We supply feeder and labelling units to a large packaging-machine manufacturer, who sits down with us every year to talk the price down. Each unit has several small stepper axes with separate drives in a cabinet, and the wiring costs us hours. I want one compact stepper motor with its drive and position control built in, which notices a missed step and corrects it. Plan on 20,000 a year. It's a middle-priced product: it has to feel solid, but every part must earn its place, and the cost must hold up in those yearly talks.

It bolts to our existing NEMA 17 faces: M3 screws on a 31 mm square that reach 4 mm into the motor, and a 22 mm pilot 2 mm high. Our pulleys need a 5 mm shaft standing out 24 mm, with a flat 4.5 mm across and 15 mm long. It must hold 0.4 N m, run up to 1,000 rpm, and take 30 N of belt pull 10 mm from the face and 5 N along the shaft. It may hold full torque for hours on an aluminium plate in a 40 °C room. Supply is 20 to 36 V DC. The units run indoors with some paper dust, and IP20 is enough.

Motors stand side by side 47 mm apart, with a wall behind, so every plug, setting and lamp must be reached or seen from above. Keep the body under 85 mm behind the mounting face, under 65 mm high from the flange's lower edge without plugs, and under 550 g. Control is by RS485, wired on from one motor to the next, with seven inputs and three outputs for machines without a bus. A fitter must be able to set the address without a laptop, and see power and alarm at a glance.

**Design reasoning**

**Where the electronics go**

The face, pilot and shaft are fixed, so the first choice is where to put the drive. Behind the motor is the obvious place. But the ports must all open upward, and a signal header, a power header, the bus sockets and a switch bank take about 30 mm in a row before any finger room. A 51 mm motor leaves 34 mm of the permitted 85. The boards would also stand upright there, and need another board to turn the sockets up. I lay one board, 64.5 x 34 mm, flat over the motor, with every port soldered straight to it. The space behind the motor then only has to hold the encoder, the tall capacitors (not in the model yet) and the lead loops. The body comes to 73 mm long and 57.6 mm high over the signal header.

The board could rest on both end caps. But the lamination stack varies by 0.25 mm either way, so two fixed points would fight each other, and the motor would heat the board directly. I carry the board in an aluminium tray, screwed only to a housing behind the motor. The tray clears the caps by 0.3 mm. Its front overhangs. Two feet on the cover end about 0.1 mm above the front cap and catch a push on the cover's nose.

**Getting 0.4 N m out of 32 mm of steel**

The rotor has 50 teeth, which gives 200 steps a turn with two phases. The stator has eight poles with six teeth each and 34 turns per pole, four poles in series per phase. With 2 A in both phases, 0.4 N m asks for 0.4 / (2 x 1.41) = 0.14 N m per ampere. Over 136 turns and 50 teeth that is 21 µWb of alternating flux per pole. One pole's six teeth overlap the rotor's by 13° in all, or 2.93 mm. Over the two like cores that is 2.93 x 12 = 35 mm², so aligned teeth must carry 0.6 T more than unaligned ones. That is modest for electrical steel across a 0.08 mm gap. I estimate about 0.5 N m, still to be measured.

One magnet between two long cores would be simpler. But its flux would cross some 26 varnished sheets to reach the far end. Two magnets with four cores of 12 sheets keep that path short. The shaft is stainless steel 303, because a magnetic shaft would short the magnets.

North and south cores must stand half a tooth, 3.6°, apart. I put the teeth a quarter pitch off a flat in the bore, so one sheet serves all four cores and every second core is turned over. The flat is a nominal 0.04 mm press on the shaft.

The gap depends on concentricity. A turned spigot on each cap enters the honed stator bore with 0.02 mm of play, and the bearing seat is 0.01 mm over the bearing. At nominal sizes they allow 0.015 mm of offset against the 0.08 mm gap; their tolerances have yet to be added. The rotor's teeth are ground while it runs on its own journals.

**Shaft and bearings**

The bearing centres are 4.5 and 45.5 mm behind the face. With 30 N acting 10 mm in front, the front bearing carries 30 x 55.5 / 41 = 41 N and the rear one 11 N. Both are little for a 625, which bears about 380 N at rest. The 5 mm journal sees 30 x 14.5 = 435 N mm, or 35 MPa in bending, and 16 MPa in torsion from 0.4 N m.

A wave washer behind the rear bearing pushes the rotor forward. Its rate is about 20 N/mm, and pressed from 1.88 to 0.7 mm it gives 24 N. I estimate 14 N at the loosest stack-up, so 5 N along the shaft won't lift it.

**Knowing the angle**

An optical disc would need a clean chamber, and there is paper dust. A 6 mm magnet on the shaft's rear end faces a 14-bit sensor chip across 1.4 mm instead. The encoder board sits on two posts in the rear housing, which a 12 mm pilot centres on the rear cap.

**Ports and leads**

From front to back the top carries the 12-pin signal header, the power header, two bus sockets that pass RS485 on, with a tuning socket beside them, and an eight-way switch. Two light guides bring the lamps to the surface. The eight bridge transistors sit under the board and pass their heat through a 1 mm pad, squeezed to 0.8 mm, into a land on the tray.

The four phase leads start at a small junction board on the rear coil former, leave by a notch in the rear cap and drop into an open slot in the rear housing. They and the encoder's lead hang in loops, so their plugs at the drive board go in from the back. No lead crosses the turning joint.

**Making 20,000 a year**

- Caps, rear housing and tray are die-cast in aluminium A380, since milling them from solid would repeat that cost in every piece. Casting asks for draft, and machining is mostly kept to locating faces and screw holes.
- The sheets, 64 in the stator and 48 in the rotor, come from progressive dies in 0.5 mm M400-50A.
- Coil formers are moulded in PA6-GF30, cover and lid in PC-ABS V0, light guides in polycarbonate. The top panel is die-cut film, which also hides the cover's two screws.
- The shaft is turned from 8 mm bar, then knurled, milled and ground.
- Bearings, magnets, washer, screws and connectors are bought.

**Putting it together**

The stator is stacked, bonded, honed and wound. The cores are pressed onto the shaft from both ends against a collar, with the unmagnetised magnets bonded between them. The rotor therefore slides into the bore without being pulled sideways. Four M3 x 43 screws close the motor, one axial pulse magnetises it, and only then is the encoder magnet bonded on, out of reach of that pulse. Rear housing, encoder board, tray, drive board, cover, panel, inner plugs and lid follow. For service, the lid comes off to free the plugs, and the panel is peeled to reach the cover's screws, so a new panel is needed each time.

**Check against the brief**

- Holding 0.4 N m: to be tested; the estimate is about 0.5.
- Holding for hours at 40 °C: to be tested. The copper gives 2 x 2² x 1.4 = 11 W cold and more when hot, and the drive shares the motor's heat. A thermistor cuts the current from 80 °C, so a poor mounting plate will cost torque. The temperature rise has yet to be worked out for the buyer's plate, whose size is still to be asked.
- 1,000 rpm: to be tested. At 105 rad/s each phase generates at least 105 x 0.14 = 15 V, which leaves little of a 20 V supply. Expect clearly less torque there than at 36 V. How much is left must be worked out from the coils' inductance; if the axes need more, the coils need fewer turns and more current.
- Correcting a missed step: to be tested after each encoder is calibrated. One count is 0.022° against a 1.8° step.
- 30 N across: met, 35 MPa in the shaft, or some 70 at a notch, against a fatigue limit near 240 MPa for 303. 5 N along: met on the estimated 14 N.
- NEMA 17 face and shaft: met. Pilot 21.98 x 2 mm, shaft 5 x 24 mm with its flat.
- Screws 4 mm deep: met. The tie screws use the same threads from behind and leave 4.9 mm free, 4.5 at worst. A longer machine screw would hit them.
- Length 73 of 85 mm, height 57.6 of 65 mm, width 42 mm on a 47 mm spacing: met.
- Mass: met on an estimate of 470 g against 550 g.
- 20 to 36 V: to be tested, surges included; the bridge transistors bear 60 V.
- RS485, inputs and outputs, address and lamps, all from above: met in the layout; the circuits are to be tested. The outputs are rated at 30 V and 0.1 A, which is 6 V short on a 36 V supply. They must get 60 V switches, with clamps that stay off up to 36 V and hold a relay's kick below 60 V. The outputs have no current limit, so a short can destroy one; each needs a limit or a fuse.
- IP20: to be tested; the ports are open to dust.
- Cost: not costed; it needs quotes for 20,000 a year.

One weak spot remains in the rotor. The two flats' tolerances add up to 0.055 mm against the 0.04 mm press. The worst pair has 0.015 mm of play, which lets a core stand about 0.4° off and costs some torque. Before release the tolerances must come down to 0.04 mm together, or the press go up to 0.055 mm. Until then the torque test on every motor has to catch it.

design.py (build123d, millimetres) builds the pieces and their assembly, and ends with product, the parts list, where each made piece names the folder of its shop programs. Its other words: bodies: what moves as one, the first standing still; joins: how the copies of a body hold; joints: a tree, each at 0 in the pose drawn; flexible: thin and springy; cables: drawn only; order: each copy with the way it comes from, and how far; show: about six seconds of the product at work; stands: false if it is held, hung or bolted down; mounted: what a wall, door or bench holds; in_place: wound, tied or threaded where it sits; carries: the load of its use; yearly: how many are made in a year; spec: the ratings, loads, sizes and flows of such a product; drives: what moves each axis; tools: tool points with their payload; tolerances: datums, sizes and fits that matter, by piece. Part 1 of 2:

FILE: design.py
"""Integrated closed-loop stepper actuator: 42 mm frame, 0.4 N m, 20 to 36 V, RS485."""

import math
from functools import cache

from build123d import *


# Motor pieces have z along the shaft and y up. The drive's pieces lie as in the product, y counted from the flange.

# ---- Frame and flange (NEMA 17)
FRAME, FRAME_CORNER, FRAME_ROUND = 42, 4.2, 1.6
RIM_ROUND = 1.2  # cast; facing leaves a narrow black rim of it
BODY_LENGTH = 73
AXIS_HEIGHT = FRAME / 2
HOLE_SQUARE, HOLE_MOUTH = 31, 3.8
PILOT_D, PILOT_HEIGHT, PILOT_LAND_D = 21.98, 2, 23.5
RECESS_D, RECESS_DEPTH = 33, 0.4
SHAFT_HOLE_D, SHAFT_HOLE_ROUND = 8, 0.4
M2, M2_5, M3 = 2, 2.5, 3
CLEAR = {M2: 2.4, M2_5: 2.9, M3: 3.2}
PITCH = {M2: 0.4, M2_5: 0.45, M3: 0.5}
LEAD_IN = 0.3

# ---- Stator
SHEET = 0.5
STATOR_SHEETS = 64  # on average: a sheet more or less brings each stack within 0.25 of its height
STACK = STATOR_SHEETS * SHEET
STATOR_WIDTH, STATOR_CORNER, STATOR_ROUND = 41.4, 5.5, 3
BORE_D, AIR_GAP = 26, 0.08  # between the honed stator and the rotor, which is ground on its journals
POLES, POLE_WIDTH, NECK_AT, YOKE_AT = 8, 3.4, 14.6, 18.6  # neck and yoke from the axis
SHOE_TIP, SLOT_ROUND = 1.15, 0.25
POLE_TEETH, POLE_TOOTH_PITCH, POLE_TOOTH_ANGLE = 6, 6.9, 2.9  # degrees
TOOTH_DEPTH, FLANK_ANGLE = 0.6, 0.7  # a flank spreads by this angle about the axis
SHOE_ANGLE = ((POLE_TEETH - 1) * POLE_TOOTH_PITCH + POLE_TOOTH_ANGLE) / 2

# ---- Coil formers, coils, junction board and insulating ring
LINER, LINER_PLAY, LINER_LENGTH, FORMER_DRAFT, NEEDLE_GAP = 0.95, 0.04, 15.8, 0.5, 2
FLANGE_THICK, FLANGE_BORE_D = 0.9, 27.4
RIM_AT, RIM_THICK, RIM_HEIGHT = 18.75, 1, 4.8
TAB_AT, TAB_THICK, TAB_WIDTH, TAB_HEIGHT = 14.4, 1, 6.2, 4.2
PEG_D, PEG_HEIGHT, PEG_X, PEG_Y = 0.9, 1.1, 5.3, RIM_AT - RIM_THICK / 2
COIL_FROM, COIL_TO, COIL_BUILD, COIL_ROUND = 15.15, 17.47, 3.25, 0.5  # 34 turns of 0.425 wire in seven layers of five
PHASE_AMPS, PHASE_OHMS = 2, 1.4
JUNCTION_WIDTH, JUNCTION_FROM, JUNCTION_TO, JUNCTION_THICK = 13, 15.2, 20.7, 1
JUNCTION_PITCH, LEAD_PAD_Y, COIL_PAD_Y, LEAD_HOLE_D, COIL_HOLE_D, JUNCTION_HOLE_D = 2.2, 19.3, 16.5, 0.9, 0.6, 1
FILM_THICK, FILM_AT, FILM_BORE_D = 0.2, 18.1, 29.4

# ---- Rotor
SHAFT_D, SHAFT_OUT, SHAFT_END = 5, 24, 55
FLAT_ACROSS, FLAT_LENGTH, FLAT_TURN = 4.5, 15, 10
JOURNAL_D, CENTRE_DEPTH = 5.008, 1.3  # m5 under the bearings, a centre in the rear end
SHOULDER_D, SHOULDER_LENGTH, KNURL_D = 7, 4, 7.1  # the shoulders stop the bearings and lead the cores onto the knurl
COLLAR_D, COLLAR_WIDTH, KEY_FLAT_AT = 8, 1, 2.9  # the collar stops the cores and the flat clocks them
KEY_PRESS, KEY_RAMP, KEY_LEAD_IN = 0.04, 2, 0.15  # the shaft's flat is tight in the cores; its ramps turn them true before the knurl bites
SHAFT_KEY_AT, SHAFT_KEY_TOLERANCE, SHEET_KEY_TOLERANCE = KEY_FLAT_AT + KEY_PRESS, 0.02, 0.035  # either way, from the axis
ROTOR_D, ROTOR_HOLE_D = BORE_D - 2 * AIR_GAP, 7.04
ROTOR_TEETH, ROTOR_TOOTH_ANGLE = 50, 2.4
TOOTH_OFFSET = 90 / ROTOR_TEETH  # a quarter pitch off the flat, so a core that is turned over stands half a tooth on
STACKING_HOLE_DS, STACKING_HOLE_AT = (2, 2.5), 8  # for the pins of the stacking jig; unequal, they tell a core's faces apart
CORE_SHEETS, CORES_TURNED_OVER = 12, (False, True, False, True)  # north, south, north, south: both magnets point the same way
MAGNET_D, MAGNET_BORE_D, MAGNET_THICK = 24, 7.4, 1.5  # clears the ridges of the knurl
CORE_LENGTH = CORE_SHEETS * SHEET
SET_LENGTH = 2 * CORE_LENGTH + MAGNET_THICK  # two cores and their magnet, on each side of the collar
ROTOR_LENGTH = 2 * SET_LENGTH + COLLAR_WIDTH
BEARING_D, BEARING_WIDTH, INNER_RING_D, OUTER_RING_BORE = 16, 5, 8.5, 9.1  # 625-2Z
BALL_CIRCLE_D, BALL_D, BALL_PLAY = 10.5, 2.8, 0.02
WAVE_D, WAVE_BORE, WAVE_THICK, WAVE_FREE, WAVE_RATED = 15.6, 12.8, 0.2, 1.88, 0.9  # the stock washer for a 625
WAVE_FITTED, WAVE_DRAWN = 0.7, 1  # it goes flat before the rotor can touch the rear cap; drawn 0.3 into its seat
HOLDER_D, HOLDER_GRIP, HOLDER_POCKET, GLUE_PLAY = 8, 3.5, 2, 0.05
SENSE_MAGNET_D, SENSE_MAGNET_THICK = 6, 2.5

# ---- End caps: z = 0 on the stator's end face
FRONT_CAP = 9
REAR_CAP = 10
STOCK, OUTER_DRAFT, INNER_DRAFT, CAST_ROUND, FLOOR_ROUND = 0.4, 1.5, 3, 0.8, 0.5
POCKET_AT, POCKET_DEPTH, POCKET_ROUND = 19.4, 6.2, 2
PILOT_PLAY, SPIGOT_PLAY = 0.03, 0.02
SPIGOT_D, SPIGOT_HEIGHT = BORE_D - SPIGOT_PLAY, 1.3  # centres the cap in the stator's bore
SEAT_D, RELIEF_D, RELIEF_DEPTH = BEARING_D + 0.01, 12, 0.6
NOTCH_WIDTH, NOTCH_FROM = 14.4, 13.9  # for the junction board and the leads
TIE_LENGTH, TIE_SINK, TIE_SINK_D = 43, 3.1, 6  # the flange's threads stay free for 4.9, and for 4.5 at the worst
REAR_PILOT_D, REAR_PILOT_HEIGHT, REAR_HOLE_D = 12, 1.6, 9
CARRIER_SQUARE, CARRIER_TAP = 15, 5

# ---- Stations along the shaft, from the flange
STATOR_END = FRONT_CAP + STACK
MOTOR_LENGTH = STATOR_END + REAR_CAP
ROTOR_START = FRONT_CAP + (STACK - ROTOR_LENGTH) / 2
ROTOR_END = ROTOR_START + ROTOR_LENGTH
SET_STARTS = (ROTOR_START, ROTOR_END - SET_LENGTH)
CORE_STARTS = [start + k * (CORE_LENGTH + MAGNET_THICK) for start in SET_STARTS for k in range(2)]
FRONT_SHOULDER, REAR_BEARING = ROTOR_START - SHOULDER_LENGTH, ROTOR_END + SHOULDER_LENGTH
FRONT_BEARING = FRONT_SHOULDER - BEARING_WIDTH
FRONT_SEAT = FRONT_CAP - FRONT_BEARING
REAR_SEAT = FRONT_SEAT + WAVE_FITTED

# ---- Drive cover: z = 0 at its lower edge
DECK = 42.6
COVER_HEIGHT, COVER_WALL, COVER_ROOF, COVER_BEVEL, COVER_FOOT, PLASTIC_DRAFT = 11.8, 1.6, 1.7, 1.15, 0.4, 1
NOSE_Y, SHOULDER_Y, CREASE_Y = 4.2, 15.8, 58
NOSE_HALF, COVER_HALF, TAIL_HALF = 16.5, 20.8, 20.3
TAIL_SLOPE = 4  # degrees
PANEL_THICK, PANEL_INSET, PANEL_END, PANEL_BEND, PANEL_PLAY, PANEL_ROUND = 0.25, 2.2, 71.3, 20, 0.1, 0.5
WINDOW_PLAY, WINDOW_ROUND = 0.25, 0.3
PANEL_FRONT_OPENING = [(-8.1, 13.1), (8.1, 13.1), (8.1, 26), (10, 26), (10, 33.3), (-13.7, 33.3), (-13.7, 19.5), (-8.1, 19.5)]
PANEL_PORT_OPENING = [(-12.4, 36.3), (11.2, 36.3), (11.2, 46.6), (-12.4, 46.6)]
SLOT_WIDTH, SLOT_DEPTH, PANEL_SLOT_WIDTH = 12.6, 5, 13.4
SCREW_X, TRAY_SCREW_Y, COVER_SCREW_Y = 14.4, 54, 65.5
BOSS_D, BOSS_WEB, BOSS_FLOOR, BOSS_SINK_D = 7.8, 4.4, 1.6, 5.6  # the panel is peeled off to reach its screws
WASHER_D, WASHER_THICK, COVER_SCREW_LENGTH = 5, 0.3, 12
FOOT_X, FOOT_WIDTH = 10.6, 1
STOP_Y, STOP_REACH = 40, 1.7  # two ribs that land on the tray's cheeks
SNAP_Y, SNAP_WIDTH, SNAP_AT, SNAP_HEIGHT, SNAP_REACH, SNAP_LIFT, SNAP_PLAY = 27, 6, 1.6, 1.8, 0.75, 0.2, 0.1

# ---- Tray: a channel that carries the drive board over the motor without touching it; z = 0 on the carrier's deck
TRAY_AT, TRAY_WALL, TRAY_PLAY, TRAY_HEIGHT = 42.3, 1.5, 0.2, 4.1  # the board lies at this height
TRAY_HALF, BARB_AT = COVER_HALF - COVER_WALL - TRAY_PLAY, DECK + SNAP_AT - TRAY_AT
CHEEK_HEIGHT, CHEEK_FROM, CHEEK_TO, CHEEK_RAMP = 7, 23, 57, 3
LEDGE_X, LEDGE_FROM, WINDOW_FROM = 12.1, 51.5, 56  # capacitors and sockets hang through the window between the ledges
LAND_HEIGHT, LAND_MARGIN = 2.3, 0.4
PAD_WIDTH, PAD_DEPTH, PAD_THICK = 21, 7.8, 1  # squeezed to 0.8 between the land and the transistors
POST_X, POST_Y, POST_D = 7.8, 24.3, 4.4  # the board is screwed down between the two headers whose plugs are pulled hardest
LOCATOR_Y, LOCATOR_D, LOCATOR_HEIGHT, LOCATOR_HOLE_D = 59.7, 1.9, 1.4, 2  # pins up into the board and down into the carrier

# ---- Carrier behind the motor and its lid: z = 0 at the carrier's front
LID_DEPTH, LID_PLAY, LID_BEVEL, LID_RIB, LID_RIB_REACH, LID_RIB_OUT, LID_RIB_AT = 4, 0.2, 0.6, 1.2, 2, 1.5, 12
LID_SCREW_X, LID_SCREW_Y, LID_BOSS_D, LID_TAP = 15.6, 5, 5, 5.5  # off the axis, so the lid goes on one way only
LID_SINK_D, LID_SINK = 5.5, 2.2
LABEL_WIDTH, LABEL_HEIGHT, LABEL_DEPTH = 22, 26, 0.3
CARRIER_LENGTH = BODY_LENGTH - MOTOR_LENGTH - LID_DEPTH
CARRIER_CORNER, CARRIER_WALL, CARRIER_FLOOR, CARRIER_ROUND = 4, 1.7, 2, 1.8
CARRIER_DRAFT, CORE_DRAFT = 1, 2
DECK_Y, DECK_THICK, DECK_STOCK = TRAY_AT - AXIS_HEIGHT, 3.2, 0.6
LEAD_SLOT_FROM = 11.5  # open to the deck, so the motor's leads are laid in from above
SENSOR_POST_X, SENSOR_POST_D, SENSOR_POST_TOP, SENSOR_TAP = 9.6, 5.2, 9, 4.5

# ---- Boards
BOARD_THICK, BOARD_INSET, BOARD_HALF, BOARD_END, BOARD_ROUND, BOARD_HOLE_D = 1.6, 2.1, 17, 70.8, 1, 2.2
BOARD_AT = TRAY_AT + TRAY_HEIGHT
BOARD_TOP = BOARD_AT + BOARD_THICK
SENSOR_WIDTH, SENSOR_HEIGHT = 24.6, 19
SENSOR_AT = MOTOR_LENGTH + SENSOR_POST_TOP  # the chip's face is 1.4 from the magnet
FET_SIZE, FET_THICK, FET_PITCH, FET_ROWS = 3.3, 1, 5.5, (48, 52.1)
FET_PLACES = [((k - 1.5) * FET_PITCH, y) for k in range(4) for y in FET_ROWS]
FET_Y = sum(FET_ROWS) / 2

# ---- Connectors, switch and lamps: each stands on z = 0
PIN, PIN_TAIL, PIN_HOLE_D, SIGNAL_PITCH, SHROUD, SOCKET_FLOOR = 0.5, 2.9, 0.75, 2, 0.6, 1.8
IO_AT, IO_SIZE = (0, 17.65), (14, 8.3, 9.6)
IO_GAP, IO_SILL, IO_LIP, IO_PIN_HEIGHT = 7.1, 6.6, 1.3, 5.3
IO_PINS = [((2.5 - k) * SIGNAL_PITCH, y) for k in range(6) for y in (-0.25, 1.75)]
POWER_AT, POWER_SIZE = (0, 29.6), (18, 5.6, 8.5)
POWER_PITCH, POWER_PIN, POWER_HOLE_D, POWER_NOSE, POWER_NOSE_WIDTH = 3.81, 0.8, 1.2, 1.6, 8.5
POWER_WAY, POWER_KEY = (3.1, 4.6), (1.6, 7.4)
POWER_PINS = [(-POWER_PITCH / 2, 0), (POWER_PITCH / 2, 0)]
NUT_X, NUT_D, NUT_LENGTH = 6.3, 3.4, 4
BUS_AT, BUS_SIZE = [(-8.75, 41.5), (0, 41.5)], (5.8, 8.5, 6.4)
BUS_TOWER, BUS_TOWER_HEIGHT, BUS_WAY, BUS_SIDE_DIP = 2.1, 7.3, (2, 5.6), 1.5
BUS_PINS = [(x, y) for y in (1, -1) for x in (-1.4, 0.6)]
TUNING_AT, TUNING_SIZE, TUNING_SLOT = (8, 41.4), (4.5, 9.7, 5), 0.9
TUNING_PINS = [(-0.55, (k - 1.5) * SIGNAL_PITCH) for k in range(4)]
SWITCH_AT, SWITCH_SIZE, SWITCH_PITCH = (0, 62.3), (11.6, 5.4, 3.7), 1.27
SLIDER, SLIDER_SINK, SLIDER_THROW = (0.8, 1.2, 2.1), 0.8, 0.8
SWITCH_SETTING = (-1, 1, 1, 1, 1, 1, -1, -1)  # -1 is on, toward the shaft
LAMP_AT, GUIDE_SIZE = [(-11.85, 22.5), (-11.85, 30.6)], (2.5, 4.9)
GUIDE_COLLAR, GUIDE_COLLAR_THICK, GUIDE_ARCH, GUIDE_ARCH_HEIGHT, GUIDE_PLAY = 0.7, 1, 2.2, 1, 0.25
GUIDE_SHOULDER = DECK + COVER_HEIGHT - COVER_ROOF - BOARD_TOP - GUIDE_PLAY
GUIDE_PEG_D, GUIDE_PEG_Y, GUIDE_PEG_LENGTH, GUIDE_HOLE_D = 1.05, 1.75, 1.5, 1.2
MOTOR_SOCKET_AT, MOTOR_SOCKET_SIZE, MOTOR_PLUG_HEIGHT = (-5.2, 67.1), (12.4, 5.8, 7), 9.8  # JST XH
MOTOR_PITCH, MOTOR_PIN, MOTOR_HOLE_D, MOTOR_PIN_Y = 2.5, 0.64, 0.95, 0.5
MOTOR_PINS = [((k - 1.5) * MOTOR_PITCH, MOTOR_PIN_Y) for k in range(4)]
LINK_X, LINK_Y, LINK_DROP = 7, 67.1, 6.6  # the two sockets of the encoder's lead, JST SH
LINK_SIZE, LINK_PLUG_HEIGHT, LINK_PITCH, LINK_WIRES = (8, 2.9, 4.3), 6.3, 1, 6
LINK_NETS = ("+3V3", "CS", "SCK", "MISO", "MOSI", "GND")
PLUG_GRIP, KEY_WIDTH, KEY_PLAY = 0.01, 1, 0.05

ON_FLOOR = (Align.CENTER, Align.CENTER, Align.MIN)
HANGING = (Align.CENTER, Align.CENTER, Align.MAX)
TIE_PLACES = [(x * HOLE_SQUARE / 2, y * HOLE_SQUARE / 2) for x in (-1, 1) for y in (-1, 1)]
CARRIER_PLACES = [(x * CARRIER_SQUARE / 2, y * CARRIER_SQUARE / 2) for x in (-1, 1) for y in (-1, 1)]
JUNCTION_XS = [(k - 1.5) * JUNCTION_PITCH for k in range(4)]


def pair(x, *rest):
    """A place and its mirror image."""
    return [(-x, *rest), (x, *rest)]


def polar(radius, angle):
    return (radius * math.cos(math.radians(angle)), radius * math.sin(math.radians(angle)))


def turned(point, angle):
    x, y = polar(1, angle)
    return (point[0] * x - point[1] * y, point[0] * y + point[1] * x)


def rise(length, angle):
    return length * math.tan(math.radians(angle))


def moved(places, by):
    return [(x + by[0], y + by[1]) for x, y in places]


# ---------------------------------------------------------------- outlines
def rounded(corners, radius=0):
    with BuildSketch() as sketch:
        Polygon(*corners, align=None)
        if radius:
            fillet(sketch.vertices(), radius)
    return sketch.sketch


def frame_corners(width, corner):
    """A square with its corners cut off."""
    half = width / 2
    return [turned(p, 90 * k) for k in range(4) for p in ((half, half - corner), (half - corner, half))]


def octagon_corners(apothem):
    return [turned((apothem, rise(apothem, 22.5)), 45 * k) for k in range(POLES)]


def slot_corners(mouth):
    """The winding slot after the first pole, from the radius `mouth` outward; without it, from the backs of the shoes."""
    side = [polar(BORE_D / 2 + SHOE_TIP, SHOE_ANGLE), (NECK_AT, POLE_WIDTH / 2), (YOKE_AT, POLE_WIDTH / 2)]
    side = [polar(mouth, SHOE_ANGLE)] + side if mouth else side
    return side + octagon_corners(YOKE_AT)[:1] + [turned((x, -y), 360 / POLES) for x, y in reversed(side)]


def tooth_corners(radius, depth, middle, width):
    """Root, tip, tip and root of one tooth; depth counts outward."""
    return [polar(radius + depth, middle - width / 2 - FLANK_ANGLE), polar(radius, middle - width / 2),
            polar(radius, middle + width / 2), polar(radius + depth, middle + width / 2 + FLANK_ANGLE)]


def shoe_corners(stock=0):
    """The toothed face of the first pole; stock is what honing takes."""
    middles = [(k - (POLE_TEETH - 1) / 2) * POLE_TOOTH_PITCH for k in range(POLE_TEETH)]
    return [p for middle in middles for p in tooth_corners(BORE_D / 2 - stock, TOOTH_DEPTH + stock, middle, POLE_TOOTH_ANGLE)][1:-1]


def rotor_corners(stock=0):
    """The rotor's teeth; stock is what grinding takes."""
    middles = [TOOTH_OFFSET + k * 360 / ROTOR_TEETH for k in range(ROTOR_TEETH)]
    return [p for middle in middles for p in tooth_corners(ROTOR_D / 2 + stock, -TOOTH_DEPTH - stock, middle, ROTOR_TOOTH_ANGLE)]


def housing_outline(inset=0, end=None):
    """The drive cover's plan, drawn in by `inset` and cut off at y = end."""
    side = [(NOSE_HALF, NOSE_Y), (COVER_HALF, SHOULDER_Y), (COVER_HALF, CREASE_Y), (TAIL_HALF, BODY_LENGTH)]
    if end:
        side[-1] = (2 * TAIL_HALF - COVER_HALF, 2 * BODY_LENGTH - CREASE_Y)
    with BuildSketch() as sketch:
        Polygon(*side, *[(-x, y) for x, y in reversed(side)], align=None)
        if inset:
            offset(amount=-inset, kind=Kind.INTERSECTION)
        if end:
            Rectangle(2 * FRAME, end, align=(Align.CENTER, Align.MIN), mode=Mode.INTERSECT)
    return sketch.sketch


def carrier_corners(inset, top):
    """The carrier's section at its rim: the lower corners are cut like the motor's."""
    half, corner = TAIL_HALF - inset, CARRIER_CORNER - inset * (2 - math.sqrt(2))
    return [(half, top), (-half, top), (-half, corner - half), (corner - half, -half), (half - corner, -half), (half, corner - half)]


def revolved(section):
    """A solid about z from its half section (radius, z)."""
    with BuildPart() as solid:
        with BuildSketch(Plane.XZ):
            Polygon(*section, align=None)
        revolve(axis=Axis.Z)
    return solid.part


def ring(outside, bore, length, edge=0):
    with BuildPart() as part:
        Cylinder(outside / 2, length, align=ON_FLOOR)
        if bore:
            Hole(bore / 2)
        if edge:
            chamfer(part.edges().filter_by(GeomType.CIRCLE), edge)
    return part.part


def tapped_hole(size, depth):
    """A blind thread down from z = 0, with the tap drill's hole and point under it."""
    core, drilled = (size - PITCH[size]) / 2, depth + 3 * PITCH[size]
    return revolved([(0, 0), (0, -drilled - rise(core, 31)), (core, -drilled), (core, -depth), (size / 2, -depth), (size / 2, 0)])


# ---------------------------------------------------------------- stator
def make_stator_sheet():
    """The sheets are bonded by their varnish; the stack's bore is honed."""
    pole = shoe_corners() + slot_corners(None)
    with BuildPart() as sheet:
        with BuildSketch() as plan:
            add(rounded(frame_corners(STATOR_WIDTH, STATOR_CORNER), STATOR_ROUND))
            Polygon(*[turned(p, k * 360 / POLES) for k in range(POLES) for p in pole], align=None, mode=Mode.SUBTRACT)
            fillet(plan.vertices().filter_by(lambda v: NECK_AT < math.hypot(v.X, v.Y) < STATOR_WIDTH / 2), SLOT_ROUND)
            with Locations(*TIE_PLACES):
                Circle(CLEAR[M3] / 2, mode=Mode.SUBTRACT)
        extrude(amount=SHEET)
    return sheet.part


def slot_plans():
    """A liner's outside, and the window in it with the gap for the winding needle."""
    with BuildSketch() as slot:
        Polygon(*slot_corners(None), align=None)
        offset(amount=-LINER_PLAY, kind=Kind.INTERSECTION)
    with BuildSketch() as window:
        add(slot.sketch)
        offset(amount=-LINER, kind=Kind.INTERSECTION)
        Rectangle(2 * COIL_FROM + NEEDLE_GAP, NEEDLE_GAP, rotation=180 / POLES)
        Polygon((0, 0), (FRAME, 0), polar(FRAME, 360 / POLES), align=None, mode=Mode.INTERSECT)
    return slot.sketch, window.sketch


def into_slot(plan):
    """Both faces of a liner lean inward, so its wall is even."""
    with BuildPart() as prism:
        with BuildSketch(Plane.XY.rotated((180, 0, 0))):
            add(plan)
        extrude(amount=LINER_LENGTH, taper=FORMER_DRAFT)
    return prism.part


def make_coil_former():
    """z = 0 lies on the stack; eight liners reach into its slots."""
    slot, window = slot_plans()
    with BuildPart() as liner:
        add(into_slot(slot))
        add(into_slot(window), mode=Mode.SUBTRACT)
    with BuildPart() as former:
        with BuildSketch():
            Polygon(*octagon_corners(RIM_AT), align=None)
        extrude(amount=RIM_HEIGHT, taper=FORMER_DRAFT)
        with BuildSketch(Plane.XY.offset(RIM_HEIGHT)):
            Polygon(*octagon_corners(RIM_AT - RIM_THICK + rise(RIM_HEIGHT, FORMER_DRAFT)), align=None)
        extrude(amount=FLANGE_THICK - RIM_HEIGHT, taper=FORMER_DRAFT, mode=Mode.SUBTRACT)
        with BuildSketch():
            Circle(FLANGE_BORE_D / 2)
            with PolarLocations(0, POLES):
                add(window)
        extrude(amount=FLANGE_THICK, mode=Mode.SUBTRACT)
        with PolarLocations(0, POLES):
            add(liner.part)
        with BuildSketch(Plane.XY.offset(FLANGE_THICK)):
            with PolarLocations(TAB_AT, POLES):
                Rectangle(TAB_THICK, TAB_WIDTH)
        extrude(amount=TAB_HEIGHT - FLANGE_THICK, taper=FORMER_DRAFT)
        with Locations(*pair(PEG_X, PEG_Y, RIM_HEIGHT)):
            Cylinder(PEG_D / 2, PEG_HEIGHT, align=ON_FLOOR)
    return former.part


def make_coil():
    """Wound round the pole on +x; z = 0 is the middle of the stack."""
    wide, long = POLE_WIDTH + 2 * (LINER + LINER_PLAY + rise(LINER_LENGTH, FORMER_DRAFT)), STACK + 2 * FLANGE_THICK
    with BuildPart() as coil:
        with BuildSketch(Plane.YZ.offset(COIL_FROM)):
            RectangleRounded(wide + 2 * COIL_BUILD, long + 2 * COIL_BUILD, COIL_BUILD)
        extrude(amount=COIL_TO - COIL_FROM)
        fillet(coil.faces().filter_by(Axis.X).edges(), COIL_ROUND)
        Box(FRAME, wide, long, mode=Mode.SUBTRACT)
        chamfer(coil.faces().sort_by(Axis.X)[0].inner_wires()[0].edges(), COIL_ROUND)  # lies on the back of the shoe
    return coil.part


def make_junction_board():
    with BuildPart() as board:
        with BuildSketch():
            with Locations((0, (JUNCTION_FROM + JUNCTION_TO) / 2)):
                Rectangle(JUNCTION_WIDTH, JUNCTION_TO - JUNCTION_FROM)
            for places, d in ((pair(PEG_X, PEG_Y), JUNCTION_HOLE_D), ([(x, LEAD_PAD_Y) for x in JUNCTION_XS], LEAD_HOLE_D),
                              ([(x, COIL_PAD_Y) for x in JUNCTION_XS], COIL_HOLE_D)):
                with Locations(*places):
                    Circle(d / 2, mode=Mode.SUBTRACT)
        extrude(amount=JUNCTION_THICK)
    return board.part


def make_insulating_ring():
    with BuildPart() as film:
        with BuildSketch():
            add(rounded(octagon_corners(FILM_AT), POCKET_ROUND))
            Circle(FILM_BORE_D / 2, mode=Mode.SUBTRACT)
        extrude(amount=FILM_THICK)
    return film.part


# ---------------------------------------------------------------- rotor
def make_shaft():
    """z = 0 at the flange; both flats look along +y."""
    r, journal, shoulder, knurl, collar = (d / 2 for d in (SHAFT_D, JOURNAL_D, SHOULDER_D, KNURL_D, COLLAR_D))
    collar_start, collar_end = ROTOR_START + SET_LENGTH, ROTOR_END - SET_LENGTH
    with BuildPart() as shaft:
        add(revolved([(0, -SHAFT_OUT), (r - LEAD_IN, -SHAFT_OUT), (r, LEAD_IN - SHAFT_OUT), (r, 0), (journal, 0), (journal, FRONT_SHOULDER),
                      (shoulder - LEAD_IN, FRONT_SHOULDER), (shoulder, FRONT_SHOULDER + LEAD_IN), (shoulder, ROTOR_START - LEAD_IN), (knurl, ROTOR_START),
                      (knurl, collar_start), (collar, collar_start), (collar, collar_end), (knurl, collar_end),
                      (knurl, ROTOR_END), (shoulder, ROTOR_END + LEAD_IN), (shoulder, REAR_BEARING - LEAD_IN), (shoulder - LEAD_IN, REAR_BEARING),
                      (journal, REAR_BEARING), (journal, SHAFT_END - LEAD_IN), (r - LEAD_IN, SHAFT_END),
                      (rise(CENTRE_DEPTH, 30), SHAFT_END), (0, SHAFT_END - CENTRE_DEPTH)]))
        with Locations((0, FLAT_ACROSS - r, -SHAFT_OUT)):
            Box(COLLAR_D, COLLAR_D, FLAT_LENGTH, align=(Align.CENTER, Align.MIN, Align.MIN), mode=Mode.SUBTRACT)
        with BuildSketch(Plane.YZ):  # the flat that clocks the cores, with a ramp at each end
            Polygon((SHAFT_KEY_AT, FRONT_SHOULDER + KEY_RAMP), (SHAFT_KEY_AT - KEY_LEAD_IN, FRONT_SHOULDER), (COLLAR_D, FRONT_SHOULDER),
                    (COLLAR_D, REAR_BEARING), (SHAFT_KEY_AT - KEY_LEAD_IN, REAR_BEARING), (SHAFT_KEY_AT, REAR_BEARING - KEY_RAMP), align=None)
        extrude(amount=collar, both=True, mode=Mode.SUBTRACT)
    return shaft.part


def make_rotor_sheet():
    with BuildSketch() as hole:
        Circle(ROTOR_HOLE_D / 2)
        split(bisect_by=Plane.XZ.offset(-KEY_FLAT_AT))
    with BuildPart() as sheet:
        with BuildSketch():
            Polygon(*rotor_corners(), align=None)
            add(hole.sketch, mode=Mode.SUBTRACT)
            for at, d in zip(pair(STACKING_HOLE_AT, 0), STACKING_HOLE_DS):
                with Locations(at):
                    Circle(d / 2, mode=Mode.SUBTRACT)
        extrude(amount=SHEET)
    return sheet.part


def make_rotor_magnet():
    return ring(MAGNET_D, MAGNET_BORE_D, MAGNET_THICK)


def make_bearing_inner():
    with BuildPart() as inner:
        add(ring(INNER_RING_D, SHAFT_D, BEARING_WIDTH))
        with Locations((0, 0, BEARING_WIDTH / 2)):  # the raceway
            Torus(BALL_CIRCLE_D / 2, BALL_D / 2 + BALL_PLAY, mode=Mode.SUBTRACT)
    return inner.part


def make_bearing_outer():
    with BuildPart() as outer:
        add(ring(BEARING_D, OUTER_RING_BORE, BEARING_WIDTH, LEAD_IN))
        with Locations((0, 0, BEARING_WIDTH / 2)):  # the row of balls
            Torus(BALL_CIRCLE_D / 2, BALL_D / 2)
    return outer.part


def make_wave_washer():
    wave = (WAVE_DRAWN - WAVE_THICK) / 2
    rims = [Edge.make_spline([(*polar(d / 2, a), wave + polar(wave, 3 * a)[0]) for a in range(0, 360, 10)], periodic=True) for d in (WAVE_BORE, WAVE_D)]
    with BuildPart() as washer:
        extrude(Face.make_surface_from_curves(*rims), amount=WAVE_THICK, dir=(0, 0, 1))
    return washer.part


def make_magnet_holder():
    """z = 0 at the shaft's end, on which the magnet lies."""
    with BuildPart() as holder:
        with Locations((0, 0, -HOLDER_GRIP)):
            Cylinder(HOLDER_D / 2, HOLDER_GRIP + HOLDER_POCKET, align=ON_FLOOR)
        Hole((SHAFT_D + GLUE_PLAY) / 2)
        Cylinder((SENSE_MAGNET_D + GLUE_PLAY) / 2, HOLDER_POCKET, align=ON_FLOOR, mode=Mode.SUBTRACT)
        ends = holder.edges().filter_by(GeomType.CIRCLE).group_by(Axis.Z)
        chamfer(ends[0] + ends[-1], LEAD_IN)
    return holder.part


def make_encoder_magnet():
    return ring(SENSE_MAGNET_D, 0, SENSE_MAGNET_THICK, 0.15)


# ---------------------------------------------------------------- end caps
def cap_shell(length, seat):
    """What both castings share: the frame, the pocket for the coils and the cored bearing boss."""
    top = -SPIGOT_HEIGHT - STOCK
    with BuildPart() as pocket:
        with BuildSketch(Plane.XY.offset(-STOCK)):
            add(rounded(octagon_corners(POCKET_AT), POCKET_ROUND))
        extrude(amount=POCKET_DEPTH + STOCK)
        draft(pocket.faces() - pocket.faces().filter_by(Axis.Z), Plane.XY.offset(-STOCK), INNER_DRAFT)
        boss = SPIGOT_D / 2 + LEAD_IN
        cone = revolved([(0, top), (boss, top), (boss + rise(POCKET_DEPTH - top, INNER_DRAFT), POCKET_DEPTH), (0, POCKET_DEPTH)])
        add(cone, mode=Mode.SUBTRACT)
        fillet(pocket.edges().group_by(Axis.Z)[-1], CAST_ROUND)
    with BuildPart() as shell:
        with BuildSketch(Plane.XY.offset(-STOCK)):
            add(rounded(frame_corners(FRAME, FRAME_CORNER), FRAME_ROUND))
        extrude(amount=length + 2 * STOCK, taper=OUTER_DRAFT)
        add(cone)
        add(pocket.part, mode=Mode.SUBTRACT)
        with BuildSketch(Plane.XY.offset(top)):
            Circle(SEAT_D / 2 - LEAD_IN)
        extrude(amount=seat - STOCK - top, taper=INNER_DRAFT, mode=Mode.SUBTRACT)
        fillet(shell.edges(Select.LAST).sort_by(Axis.Z)[-1], FLOOR_ROUND)
    return shell.part


def stator_side(seat):
    """What the lathe takes from a cap's inner side: end face, spigot and bearing seat."""
    r, bore, top = SPIGOT_D / 2, SEAT_D / 2, -SPIGOT_HEIGHT
    return revolved([(0, seat), (0, -FRAME), (FRAME, -FRAME), (FRAME, 0), (r, 0), (r, top + LEAD_IN), (r - LEAD_IN, top),
                     (bore + LEAD_IN, top), (bore, top + LEAD_IN), (bore, seat)])


def outer_side(length, pilot_d, pilot_height):
    """What the lathe takes from a cap's outer side: its face and pilot."""
    r, top = pilot_d / 2, length + pilot_height
    return revolved([(r, length), (FRAME, length), (FRAME, FRAME), (0, FRAME), (0, top), (r - LEAD_IN, top), (r, top - LEAD_IN)])


@cache
def front_cap_casting():
    face, floor, top = FRONT_CAP + STOCK, FRONT_CAP - RECESS_DEPTH, FRONT_CAP + PILOT_HEIGHT
    with BuildPart() as cap:
        add(cap_shell(FRONT_CAP, FRONT_SEAT))
        fillet(cap.edges().group_by(Axis.Z)[-1], RIM_ROUND)
        with BuildSketch(Plane.XY.offset(face)):
            Circle(PILOT_D / 2 + STOCK)
        extrude(amount=top - face, taper=INNER_DRAFT)
        lean = rise(face - floor, 2 * INNER_DRAFT)
        add(revolved([(PILOT_LAND_D / 2 + lean, floor), (RECESS_D / 2 - lean, floor), (RECESS_D / 2, face), (PILOT_LAND_D / 2, face)]), mode=Mode.SUBTRACT)
        with BuildSketch(Plane.XY.offset(top)):
            Circle(SHAFT_HOLE_D / 2)
        extrude(amount=FRONT_SEAT - STOCK - top, taper=INNER_DRAFT, mode=Mode.SUBTRACT)
        fillet(cap.faces().sort_by(Axis.Z)[-1].inner_wires()[0].edges(), SHAFT_HOLE_ROUND)
    return cap.part


def make_front_cap():
    with BuildPart() as cap:
        add(front_cap_casting())
        add(stator_side(FRONT_SEAT), mode=Mode.SUBTRACT)
        add(outer_side(FRONT_CAP, PILOT_D, PILOT_HEIGHT), mode=Mode.SUBTRACT)
        Cylinder(RELIEF_D / 2, FRONT_SEAT + RELIEF_DEPTH, align=ON_FLOOR, mode=Mode.SUBTRACT)  # clears the inner ring
        with Locations(*[(x, y, FRONT_CAP) for x, y in TIE_PLACES]):
            CounterSinkHole(M3 / 2, HOLE_MOUTH / 2, counter_sink_angle=90)
    return cap.part


def lead_notch():
    with BuildPart() as notch:
        with BuildSketch(Plane.XY.offset(-STOCK)):
            with Locations((0, NOTCH_FROM + FRAME / 4)):
                RectangleRounded(NOTCH_WIDTH + 2 * rise(REAR_CAP, INNER_DRAFT), FRAME / 2, POCKET_ROUND)
        extrude(amount=REAR_CAP + 2 * STOCK, taper=INNER_DRAFT)
    return notch.part


@cache
def rear_cap_casting():
    face, top = REAR_CAP + STOCK, REAR_CAP + REAR_PILOT_HEIGHT
    with BuildPart() as cap:
        add(cap_shell(REAR_CAP, REAR_SEAT))
        with BuildSketch(Plane.XY.offset(face)):
            Circle(REAR_PILOT_D / 2 + STOCK)
        extrude(amount=top - face, taper=INNER_DRAFT)
        with BuildSketch(Plane.XY.offset(top)):
            Circle(REAR_HOLE_D / 2 + rise(top - REAR_SEAT, INNER_DRAFT))
        extrude(amount=REAR_SEAT - STOCK - top, taper=INNER_DRAFT, mode=Mode.SUBTRACT)
        add(lead_notch(), mode=Mode.SUBTRACT)
        with BuildSketch(Plane.XY.offset(face)):
            with Locations(*TIE_PLACES):
                Circle(TIE_SINK_D / 2 + rise(TIE_SINK + STOCK, INNER_DRAFT))
        extrude(amount=-TIE_SINK - STOCK, taper=INNER_DRAFT, mode=Mode.SUBTRACT)
    return cap.part


def make_rear_cap():
    with BuildPart() as cap:
        add(rear_cap_casting())
        add(stator_side(REAR_SEAT), mode=Mode.SUBTRACT)
        add(outer_side(REAR_CAP, REAR_PILOT_D - PILOT_PLAY, REAR_PILOT_HEIGHT), mode=Mode.SUBTRACT)
        with Locations(*TIE_PLACES):
            Hole(CLEAR[M3] / 2)
        with Locations(*[(x, y, REAR_CAP) for x, y in CARRIER_PLACES]):
            add(tapped_hole(M2_5, CARRIER_TAP), mode=Mode.SUBTRACT)
    return cap.part


# ---------------------------------------------------------------- carrier and lid
def carrier_room():
    """The carrier's inside, round the two bosses for the lid's screws and up between the ledges of the deck."""
    under = DECK_Y - DECK_THICK
    with BuildPart() as room:
        with BuildSketch(Plane.XY.offset(CARRIER_LENGTH)) as rim:
            Polygon(*carrier_corners(CARRIER_WALL, under), align=None)
            with Locations(*pair(LID_SCREW_X + LID_BOSS_D / 2, LID_SCREW_Y)):
                SlotCenterToCenter(LID_BOSS_D, LID_BOSS_D, mode=Mode.SUBTRACT)
            fillet(rim.vertices().filter_by(lambda v: abs(v.Y - LID_SCREW_Y) > LID_BOSS_D), CARRIER_ROUND)
            with Locations((0, under)):
                Rectangle(2 * LEDGE_X, 4 * DECK_THICK)
        extrude(amount=CARRIER_FLOOR - CARRIER_LENGTH, taper=CORE_DRAFT)
        fillet(room.edges().group_by(Axis.Z)[0], FLOOR_ROUND)
    return room.part


def lead_slot():
    with BuildPart() as slot:
        with BuildSketch(Plane.XY.offset(CARRIER_FLOOR)):
            with Locations((0, LEAD_SLOT_FROM)):
                RectangleRounded(NOTCH_WIDTH, FRAME / 2, CARRIER_ROUND, align=(Align.CENTER, Align.MIN))
        extrude(amount=-CARRIER_FLOOR, taper=INNER_DRAFT)
    return slot.part


@cache
def carrier_casting():
    rim, floor = Plane.XY.offset(CARRIER_LENGTH), Plane.XY.offset(CARRIER_FLOOR)
    with BuildPart() as carrier:
        with BuildSketch(rim):
            add(rounded(carrier_corners(0, DECK_Y + DECK_STOCK), CAST_ROUND))
        extrude(amount=-CARRIER_LENGTH, taper=CARRIER_DRAFT)
        add(carrier_room(), mode=Mode.SUBTRACT)
        with BuildSketch(floor):
            with Locations(*pair(SENSOR_POST_X, 0)):
                Circle(SENSOR_POST_D / 2)
        extrude(amount=SENSOR_POST_TOP + STOCK - CARRIER_FLOOR, taper=INNER_DRAFT)
        fillet(carrier.edges(Select.LAST).group_by(Axis.Z)[0], FLOOR_ROUND)
        with BuildSketch(floor):
            Circle(REAR_PILOT_D / 2 - LEAD_IN)
        extrude(amount=-CARRIER_FLOOR, taper=INNER_DRAFT, mode=Mode.SUBTRACT)
        add(lead_slot(), mode=Mode.SUBTRACT)
    return carrier.part


def make_carrier():
    deck = Plane(origin=(0, DECK_Y, -MOTOR_LENGTH), x_dir=(1, 0, 0), z_dir=(0, -1, 0))  # places on it are the drive's
    with BuildPart() as carrier:
        add(carrier_casting())
        split(bisect_by=deck)
        with BuildSketch(deck):
            with Locations(*pair(SCREW_X, TRAY_SCREW_Y), *pair(SCREW_X, COVER_SCREW_Y)):
                Circle(M2 / 2)
            with Locations(*pair(SCREW_X, LOCATOR_Y)):
                Circle(LOCATOR_HOLE_D / 2)
        extrude(amount=2 * DECK_THICK, mode=Mode.SUBTRACT)
        with Locations(*pair(SENSOR_POST_X, 0, SENSOR_POST_TOP)):
            Cylinder(SENSOR_POST_D / 2, 2 * STOCK, align=ON_FLOOR, mode=Mode.SUBTRACT)
            add(tapped_hole(M2, SENSOR_TAP), mode=Mode.SUBTRACT)
        with Locations(*pair(LID_SCREW_X, LID_SCREW_Y, CARRIER_LENGTH)):
            add(tapped_hole(M2_5, LID_TAP), mode=Mode.SUBTRACT)
        Hole(REAR_PILOT_D / 2)
        with Locations(*CARRIER_PLACES):
            Hole(CLEAR[M2_5] / 2)
    return carrier.part


def lid_ribs(inset):
    """Two ribs at the bottom and two on each side, which begin `inset` from the outside."""
    with BuildSketch() as ribs:
        with Locations(Rot(0, 0, 0), Rot(0, 0, -90), Rot(0, 0, 180)):
            with Locations(*[(TAIL_HALF - inset, y) for y in (-LID_RIB_AT, LID_RIB_AT)]):
                Rectangle(CARRIER_WALL + LID_RIB_REACH - inset, LID_RIB, align=(Align.MAX, Align.CENTER))
    return ribs.sketch


def lid_room():
    """The lid's inside, which is open toward the cover and gives the leads' loops their room."""
    boss = LID_SINK_D + 2 * LID_RIB
    with BuildPart() as room:
        with BuildSketch():
            add(rounded(carrier_corners(CARRIER_WALL, FRAME), CARRIER_ROUND))
            with Locations(*pair(LID_SCREW_X + boss / 2, LID_SCREW_Y)):
                SlotCenterToCenter(boss, boss, mode=Mode.SUBTRACT)
            add(lid_ribs(0), mode=Mode.SUBTRACT)
        extrude(amount=LID_DEPTH - CARRIER_WALL, dir=(0, 0, 1))
        draft(room.faces() - room.faces().filter_by(Axis.Z), Plane.XY, PLASTIC_DRAFT)
    return room.part


def make_lid():
    """z = 0 on the carrier's rim. The ribs' tips locate it; its screws' heads bear on flat seats."""
    with BuildPart() as lid:
        with BuildSketch():
            add(rounded(carrier_corners(0, DECK_Y), CAST_ROUND))
        extrude(amount=LID_DEPTH, taper=PLASTIC_DRAFT)
        chamfer(lid.edges().group_by(Axis.Z)[-1], LID_BEVEL)
        add(lid_room(), mode=Mode.SUBTRACT)
        extrude(lid_ribs(CARRIER_WALL + LID_PLAY), amount=LID_RIB_OUT, dir=(0, 0, -1), taper=2 * INNER_DRAFT)
        with BuildSketch(Plane.XY.offset(LID_DEPTH)):
            RectangleRounded(LABEL_WIDTH, LABEL_HEIGHT, CARRIER_ROUND)
        extrude(amount=-LABEL_DEPTH, mode=Mode.SUBTRACT)
        with Locations(*pair(LID_SCREW_X, LID_SCREW_Y, LID_DEPTH)):
            CounterBoreHole(CLEAR[M2_5] / 2, LID_SINK_D / 2, LID_SINK)
    return lid.part


# ---------------------------------------------------------------- drive housing
def housing_body(inset, height, bevel, foot=0):
    """The cover's outside, or with an inset the room under it."""
    with BuildPart() as body:
        extrude(housing_outline(inset), amount=height, dir=(0, 0, 1), taper=PLASTIC_DRAFT)
        crease = body.vertices().sort_by_distance((COVER_HALF, CREASE_Y, height))[0]
        split(bisect_by=Plane(origin=tuple(crease), z_dir=(0, rise(1, TAIL_SLOPE), 1)), keep=Keep.BOTTOM)
        for wall in body.faces().filter_by(lambda face: abs(face.normal_at().Z) < 0.5):
            edges = wall.edges().sort_by(Axis.Z)
            for edge, way, width in ((edges[-1], 1, bevel), (edges[0], -1, foot))[:2 if foot else 1]:
                along, across = edge % 0.5, wall.normal_at() + Vector(0, 0, way)
                across = (across - along * across.dot(along)).normalized()
                split(bisect_by=Plane(origin=edge.center() - across * width / math.sqrt(2), z_dir=across), keep=Keep.BOTTOM)
    return body.part


def panel_layer(thick):
    """A layer on the floor of the panel's recess, which bends down over the crease; z = 0 on its flat part."""
    tail = BODY_LENGTH - CREASE_Y
    with BuildPart() as layer:
        with BuildSketch(Plane.YZ):
            with BuildLine():
                for up in (0, thick):
                    crease = CREASE_Y + rise(up, TAIL_SLOPE / 2)
                    FilletPolyline((0, up), (crease, up), (crease + tail, up - rise(tail, TAIL_SLOPE)), radius=PANEL_BEND + up)
                Line((0, 0), (0, thick))
                Line((BODY_LENGTH, -rise(tail, TAIL_SLOPE)), (crease + tail, thick - rise(tail, TAIL_SLOPE)))
            make_face()
        extrude(amount=FRAME / 2, both=True)
    return layer.part


def cover_windows():
    def window(size):
        return RectangleRounded(size[0] + 2 * WINDOW_PLAY, size[1] + 2 * WINDOW_PLAY, WINDOW_ROUND)

    with BuildSketch() as windows:
        for places, size in (([IO_AT], IO_SIZE), ([POWER_AT], POWER_SIZE), (BUS_AT, BUS_SIZE), ([TUNING_AT], TUNING_SIZE), (LAMP_AT, GUIDE_SIZE),
                             (moved([POWER_AT], (0, -POWER_NOSE)), (POWER_NOSE_WIDTH, POWER_SIZE[1]))):
            with Locations(*places):
                window(size)
        with Locations(SWITCH_AT):
            RectangleRounded(SLOT_WIDTH, SLOT_DEPTH, PANEL_ROUND)
    return windows.sketch


def screw_wells():
    """The two wells in the cover in which its screws' heads lie."""
    with BuildPart() as wells:
        with BuildSketch(Plane.XY.offset(COVER_HEIGHT)):
            with Locations(*pair(SCREW_X, COVER_SCREW_Y)):
                Circle(BOSS_SINK_D / 2)
        extrude(amount=BOARD_TOP - DECK + BOSS_FLOOR - COVER_HEIGHT, taper=PLASTIC_DRAFT)
    return wells.part


def snap_window(side):
    """The window in the cover's skirt that catches under the tray's barb."""
    with BuildPart() as window:
        with BuildSketch(Plane.YZ.offset(side * COVER_HALF)):
            with Locations((SNAP_Y, SNAP_AT - SNAP_LIFT)):
                Rectangle(SNAP_WIDTH + 6 * SNAP_PLAY, SNAP_HEIGHT + 2 * SNAP_LIFT, align=(Align.CENTER, Align.MIN))
        extrude(amount=-side * (COVER_WALL + SNAP_PLAY), taper=PLASTIC_DRAFT, mode=Mode.ADD)
    return window.part


def make_cover():
    ceiling, board = COVER_HEIGHT - COVER_ROOF, BOARD_TOP - DECK
    with BuildPart() as recess:
        with Locations((0, 0, COVER_HEIGHT - PANEL_THICK)):
            add(panel_layer(COVER_ROOF))
        extrude(housing_outline(PANEL_INSET - PANEL_PLAY, PANEL_END + PANEL_PLAY), amount=FRAME, dir=(0, 0, 1), mode=Mode.INTERSECT)
    with BuildPart() as cover:
        add(housing_body(0, COVER_HEIGHT, COVER_BEVEL, COVER_FOOT))
        add(housing_body(COVER_WALL, ceiling, COVER_FOOT), mode=Mode.SUBTRACT)
        with BuildSketch(Plane.XY.offset(ceiling + SNAP_PLAY)):  # bosses for its screws
            with Locations(*pair(SCREW_X, COVER_SCREW_Y)):
                Circle(BOSS_D / 2)
            with Locations(*pair((SCREW_X + COVER_HALF - COVER_WALL) / 2, COVER_SCREW_Y)):
                Rectangle(COVER_HALF - SCREW_X - COVER_WALL / 2, BOSS_WEB)
        extrude(amount=board - ceiling - SNAP_PLAY, taper=PLASTIC_DRAFT)
        with BuildSketch(Plane.XY.offset(ceiling + SNAP_PLAY)):
            with Locations(*pair(COVER_HALF - COVER_WALL - STOP_REACH / 2 + LEAD_IN, STOP_Y)):
                Rectangle(STOP_REACH + 2 * LEAD_IN, FOOT_WIDTH)
        extrude(amount=TRAY_AT + CHEEK_HEIGHT - DECK - ceiling - SNAP_PLAY, taper=PLASTIC_DRAFT)
        add(screw_wells(), mode=Mode.SUBTRACT)
        with Locations(*pair(SCREW_X, COVER_SCREW_Y)):
            Hole(CLEAR[M2] / 2)
        extrude(cover_windows(), amount=FRAME, dir=(0, 0, 1), mode=Mode.SUBTRACT)
        add(recess.part, mode=Mode.SUBTRACT)
        add([snap_window(-1), snap_window(1)], mode=Mode.SUBTRACT)
        with Locations(*pair(FOOT_X, NOSE_Y + COVER_WALL / 2, COVER_FOOT)):  # two feet over the front cap
            Box(FOOT_WIDTH, COVER_WALL - SNAP_PLAY, DECK + COVER_FOOT - FRAME, align=HANGING)
    return cover.part


def panel_slot():
    x, y = SWITCH_AT
    return [(x + i * PANEL_SLOT_WIDTH / 2, y + j * SLOT_DEPTH / 2) for i, j in ((-1, -1), (1, -1), (1, 1), (-1, 1))]


def make_panel():
    with BuildPart() as panel:
        add(panel_layer(PANEL_THICK))
        with BuildSketch() as plan:
            add(housing_outline(PANEL_INSET, PANEL_END))
            for opening in (PANEL_FRONT_OPENING, PANEL_PORT_OPENING, panel_slot()):
                add(rounded(opening, PANEL_ROUND), mode=Mode.SUBTRACT)
        extrude(amount=COVER_HEIGHT, both=True, mode=Mode.INTERSECT)
    return panel.part

def tray_room():
    """What is open over the tray's floor: between the cheeks, before them, between the ledges and over these."""
    inside = TRAY_HALF - TRAY_WALL - rise(CHEEK_HEIGHT - BARB_AT, OUTER_DRAFT)
    side = [(inside, 0), (inside, LEDGE_FROM), (LEDGE_X + rise(CHEEK_HEIGHT, CORE_DRAFT), LEDGE_FROM), (LEDGE_X + rise(CHEEK_HEIGHT, CORE_DRAFT), BODY_LENGTH)]
    top = Plane.XY.offset(CHEEK_HEIGHT)
    with BuildPart() as room:
        with BuildSketch(top):
            add(rounded(side + [(-x, y) for x, y in reversed(side)], CAST_ROUND))
        extrude(amount=TRAY_WALL - CHEEK_HEIGHT, taper=CORE_DRAFT)
        fillet(room.edges().group_by(Axis.Z)[0], FLOOR_ROUND)
        with BuildSketch(top):
            with Locations((0, LEDGE_FROM)):
                Rectangle(2 * inside, FRAME)
        extrude(amount=TRAY_HEIGHT - CHEEK_HEIGHT, taper=CORE_DRAFT)
        with BuildSketch(Plane.YZ):
            Polygon((0, TRAY_WALL), (SHOULDER_Y, TRAY_WALL), (CHEEK_FROM, CHEEK_HEIGHT), (0, CHEEK_HEIGHT), align=None)
            Polygon((CHEEK_TO, CHEEK_HEIGHT), (CHEEK_TO + CHEEK_RAMP, TRAY_HEIGHT), (BODY_LENGTH, TRAY_HEIGHT), (BODY_LENGTH, CHEEK_HEIGHT), align=None)
        extrude(amount=FRAME / 2, both=True)
        with BuildSketch(top):
            with Locations((0, WINDOW_FROM)):
                RectangleRounded(2 * side[-1][0], FRAME / 2, CAST_ROUND, align=(Align.CENTER, Align.MIN))
        extrude(amount=-CHEEK_HEIGHT, taper=CORE_DRAFT)
    return room.part


@cache
def tray_casting():
    with BuildPart() as tray:
        with BuildSketch(Plane.XY.offset(BARB_AT)) as plan:
            add(housing_outline(COVER_HALF - TRAY_HALF, MOTOR_LENGTH + CARRIER_LENGTH))
            fillet(plan.vertices().filter_by(lambda v: abs(v.Y - CREASE_Y) > 1), CAST_ROUND)
        extrude(amount=CHEEK_HEIGHT - BARB_AT, taper=OUTER_DRAFT)
        extrude(plan.sketch, amount=-BARB_AT, taper=OUTER_DRAFT)
        add(tray_room(), mode=Mode.SUBTRACT)
        with BuildSketch(Plane.XY.offset(TRAY_WALL)):  # the land that takes the transistors' heat
            with Locations((0, FET_Y)):
                RectangleRounded(PAD_WIDTH + 2 * LAND_MARGIN, PAD_DEPTH + 2 * LAND_MARGIN, CAST_ROUND)
        extrude(amount=LAND_HEIGHT - TRAY_WALL, taper=INNER_DRAFT)
        with BuildSketch(Plane.XY.offset(TRAY_WALL)):
            with Locations(*pair(POST_X, POST_Y)):
                Circle(POST_D / 2)
        extrude(amount=TRAY_HEIGHT - TRAY_WALL, taper=INNER_DRAFT)
        fillet(tray.edges(Select.LAST).group_by(Axis.Z)[0], FLOOR_ROUND)
        with Locations(*pair(SCREW_X, LOCATOR_Y, -LOCATOR_HEIGHT)):
            add(ring(LOCATOR_D, 0, TRAY_HEIGHT + 2 * LOCATOR_HEIGHT, LEAD_IN))
        with BuildSketch(Plane.XZ.offset(-SNAP_Y)):  # barbs for the cover
            Polygon((TRAY_HALF - LEAD_IN, BARB_AT), (TRAY_HALF + SNAP_REACH, BARB_AT), (TRAY_HALF + SNAP_REACH, BARB_AT + LEAD_IN),
                    (TRAY_HALF - LEAD_IN, BARB_AT + SNAP_HEIGHT + LEAD_IN), align=None)
            mirror(about=Plane.YZ)
        extrude(amount=SNAP_WIDTH / 2, both=True)
    return tray.part


def make_tray():
    with BuildPart() as tray:
        add(tray_casting())
        with Locations(*pair(SCREW_X, TRAY_SCREW_Y), *pair(SCREW_X, COVER_SCREW_Y)):
            Hole(CLEAR[M2] / 2)
        with Locations(*pair(POST_X, POST_Y)):
            Hole(M2 / 2)
    return tray.part


def make_light_guide():
    """Stands on the board over its lamp, located by two pegs; the cover traps its collar."""
    with BuildPart() as guide:
        with BuildSketch(Plane.XY.offset(GUIDE_SHOULDER)) as plan:
            Rectangle(*GUIDE_SIZE)
        extrude(amount=COVER_ROOF + GUIDE_PLAY, taper=PLASTIC_DRAFT)
        extrude(plan.sketch, amount=-GUIDE_SHOULDER, taper=PLASTIC_DRAFT)
        chamfer(guide.edges().group_by(Axis.Z)[-1], LEAD_IN)
        with Locations((0, 0, GUIDE_SHOULDER)):
            Box(GUIDE_SIZE[0] + 2 * GUIDE_COLLAR, GUIDE_SIZE[1] + 2 * GUIDE_COLLAR, GUIDE_COLLAR_THICK, align=HANGING)
        Box(FRAME, GUIDE_ARCH, GUIDE_ARCH_HEIGHT, align=ON_FLOOR, mode=Mode.SUBTRACT)
        with Locations((0, -GUIDE_PEG_Y), (0, GUIDE_PEG_Y)):
            Cylinder(GUIDE_PEG_D / 2, GUIDE_PEG_LENGTH, align=HANGING)
        chamfer(guide.edges().group_by(Axis.Z)[0], LEAD_IN / 2)
    return guide.part


def make_thermal_pad():
    with BuildPart() as pad:
        with BuildSketch():
            RectangleRounded(PAD_WIDTH, PAD_DEPTH, PANEL_ROUND)
        extrude(amount=PAD_THICK)
    return pad.part


# ---------------------------------------------------------------- boards
def drive_board_outline(inset=0):
    """Follows the cover's nose and runs between the tray's cheeks."""
    with BuildSketch() as plan:
        add(housing_outline(BOARD_INSET + inset, BOARD_END - inset))
        Rectangle(2 * (BOARD_HALF - inset), BODY_LENGTH, align=(Align.CENTER, Align.MIN), mode=Mode.INTERSECT)
    return plan.sketch


def drive_board_mounts():
    """Unplated holes, as (places, diameter)."""
    return [(pair(POST_X, POST_Y) + pair(SCREW_X, TRAY_SCREW_Y) + pair(SCREW_X, COVER_SCREW_Y), BOARD_HOLE_D), (pair(SCREW_X, LOCATOR_Y), LOCATOR_HOLE_D),
            ([(x, y + way * GUIDE_PEG_Y) for x, y in LAMP_AT for way in (-1, 1)], GUIDE_HOLE_D)]


def make_drive_board():
    signals = moved(IO_PINS, IO_AT) + moved(TUNING_PINS, TUNING_AT) + [p for at in BUS_AT for p in moved(BUS_PINS, at)]
    pins = [(signals, PIN_HOLE_D), (moved(POWER_PINS, POWER_AT), POWER_HOLE_D), (moved(MOTOR_PINS, MOTOR_SOCKET_AT), MOTOR_HOLE_D)]
    with BuildPart() as board:
        with BuildSketch():
            add(drive_board_outline())
            for places, d in drive_board_mounts() + pins:
                with Locations(*places):
                    Circle(d / 2, mode=Mode.SUBTRACT)
        extrude(amount=BOARD_THICK)
    return board.part


def make_encoder_board():
    """The sensor is under its middle. It reads differences of the field, so it needs no shield."""
    with BuildPart() as board:
        with BuildSketch():
            RectangleRounded(SENSOR_WIDTH, SENSOR_HEIGHT, BOARD_ROUND)
            with Locations(*pair(SENSOR_POST_X, 0)):
                Circle(BOARD_HOLE_D / 2, mode=Mode.SUBTRACT)
        extrude(amount=BOARD_THICK)
    return board.part


# ---------------------------------------------------------------- bought parts
def shroud(size, wall=SHROUD):
    with BuildPart() as box:
        Box(*size, align=ON_FLOOR)
        with Locations((0, 0, SOCKET_FLOOR)):
            Box(size[0] - 2 * wall, size[1] - 2 * wall, size[2], align=ON_FLOOR, mode=Mode.SUBTRACT)
    return box.part


def pins(places, side, height):
    with BuildPart() as row:
        with Locations(*[(x, y, -PIN_TAIL) for x, y in places]):
            Box(side, side, PIN_TAIL + height, align=ON_FLOOR)
        chamfer(row.edges().group_by(Axis.Z)[-1], side / 4)
    return row.part


def make_io_header():
    wide, deep, high = IO_SIZE
    with BuildPart() as header:
        add(shroud(IO_SIZE))
        with Locations(*pair(IO_GAP / 2 + SHROUD / 2, IO_LIP / 2 - deep / 2), *pair(IO_GAP / 2, deep / 2 - IO_LIP / 4 - SHROUD / 4)):
            Box(SHROUD, IO_LIP / 2 + SHROUD / 2, high, align=ON_FLOOR)
        with Locations((0, -deep / 2, IO_SILL)):  # open for the plug's latch
            Box(IO_GAP, deep, high, align=ON_FLOOR, mode=Mode.SUBTRACT)
        add(pins(IO_PINS, PIN, IO_PIN_HEIGHT))
    return header.part


def make_power_header():
    wide, deep, high = POWER_SIZE
    with BuildPart() as header:
        Box(*POWER_SIZE, align=ON_FLOOR)
        with Locations((0, -POWER_NOSE)):
            Box(POWER_NOSE_WIDTH, deep, high, align=ON_FLOOR)
        with BuildSketch(Plane.XY.offset(high)):
            with Locations(*POWER_PINS):
                Rectangle(*POWER_WAY)
                Rectangle(POWER_KEY[0], POWER_KEY[1] / 2, align=(Align.CENTER, Align.MAX))
        extrude(amount=SOCKET_FLOOR - high, mode=Mode.SUBTRACT)
        with Locations(*pair(NUT_X, 0, high)):
            Hole(NUT_D / 2, NUT_LENGTH)
        add(pins(POWER_PINS, POWER_PIN, IO_PIN_HEIGHT))
    return header.part


def make_power_nut():
    with BuildPart() as nut:
        Cylinder(NUT_D / 2, NUT_LENGTH, align=HANGING)
        CounterSinkHole(M2 / 2, M2 / 2 + LEAD_IN, counter_sink_angle=90)
    return nut.part


def make_bus_socket():
    wide, deep, high = BUS_SIZE
    left = -wide / 2 + SHROUD
    from_left = (Align.MIN, Align.CENTER, Align.MIN)
    with BuildPart() as socket:
        Box(*BUS_SIZE, align=ON_FLOOR)
        with Locations((wide / 2 - BUS_TOWER, 0)):  # the tower round the plug's latch
            Box(BUS_TOWER, deep, BUS_TOWER_HEIGHT, align=from_left)
        with Locations((left, 0, SOCKET_FLOOR)):
            Box(*BUS_WAY, high, align=from_left, mode=Mode.SUBTRACT)
        with Locations((left + BUS_WAY[0], 0, SOCKET_FLOOR)):
            Box(wide - 2 * SHROUD - BUS_WAY[0], deep - 3 * SHROUD, high, align=from_left, mode=Mode.SUBTRACT)
        with Locations((-wide / 2, 0, high - BUS_SIDE_DIP)):
            Box(*BUS_WAY, high, align=from_left, mode=Mode.SUBTRACT)
        add(pins(BUS_PINS, PIN, high - 3 * SHROUD))
    return socket.part
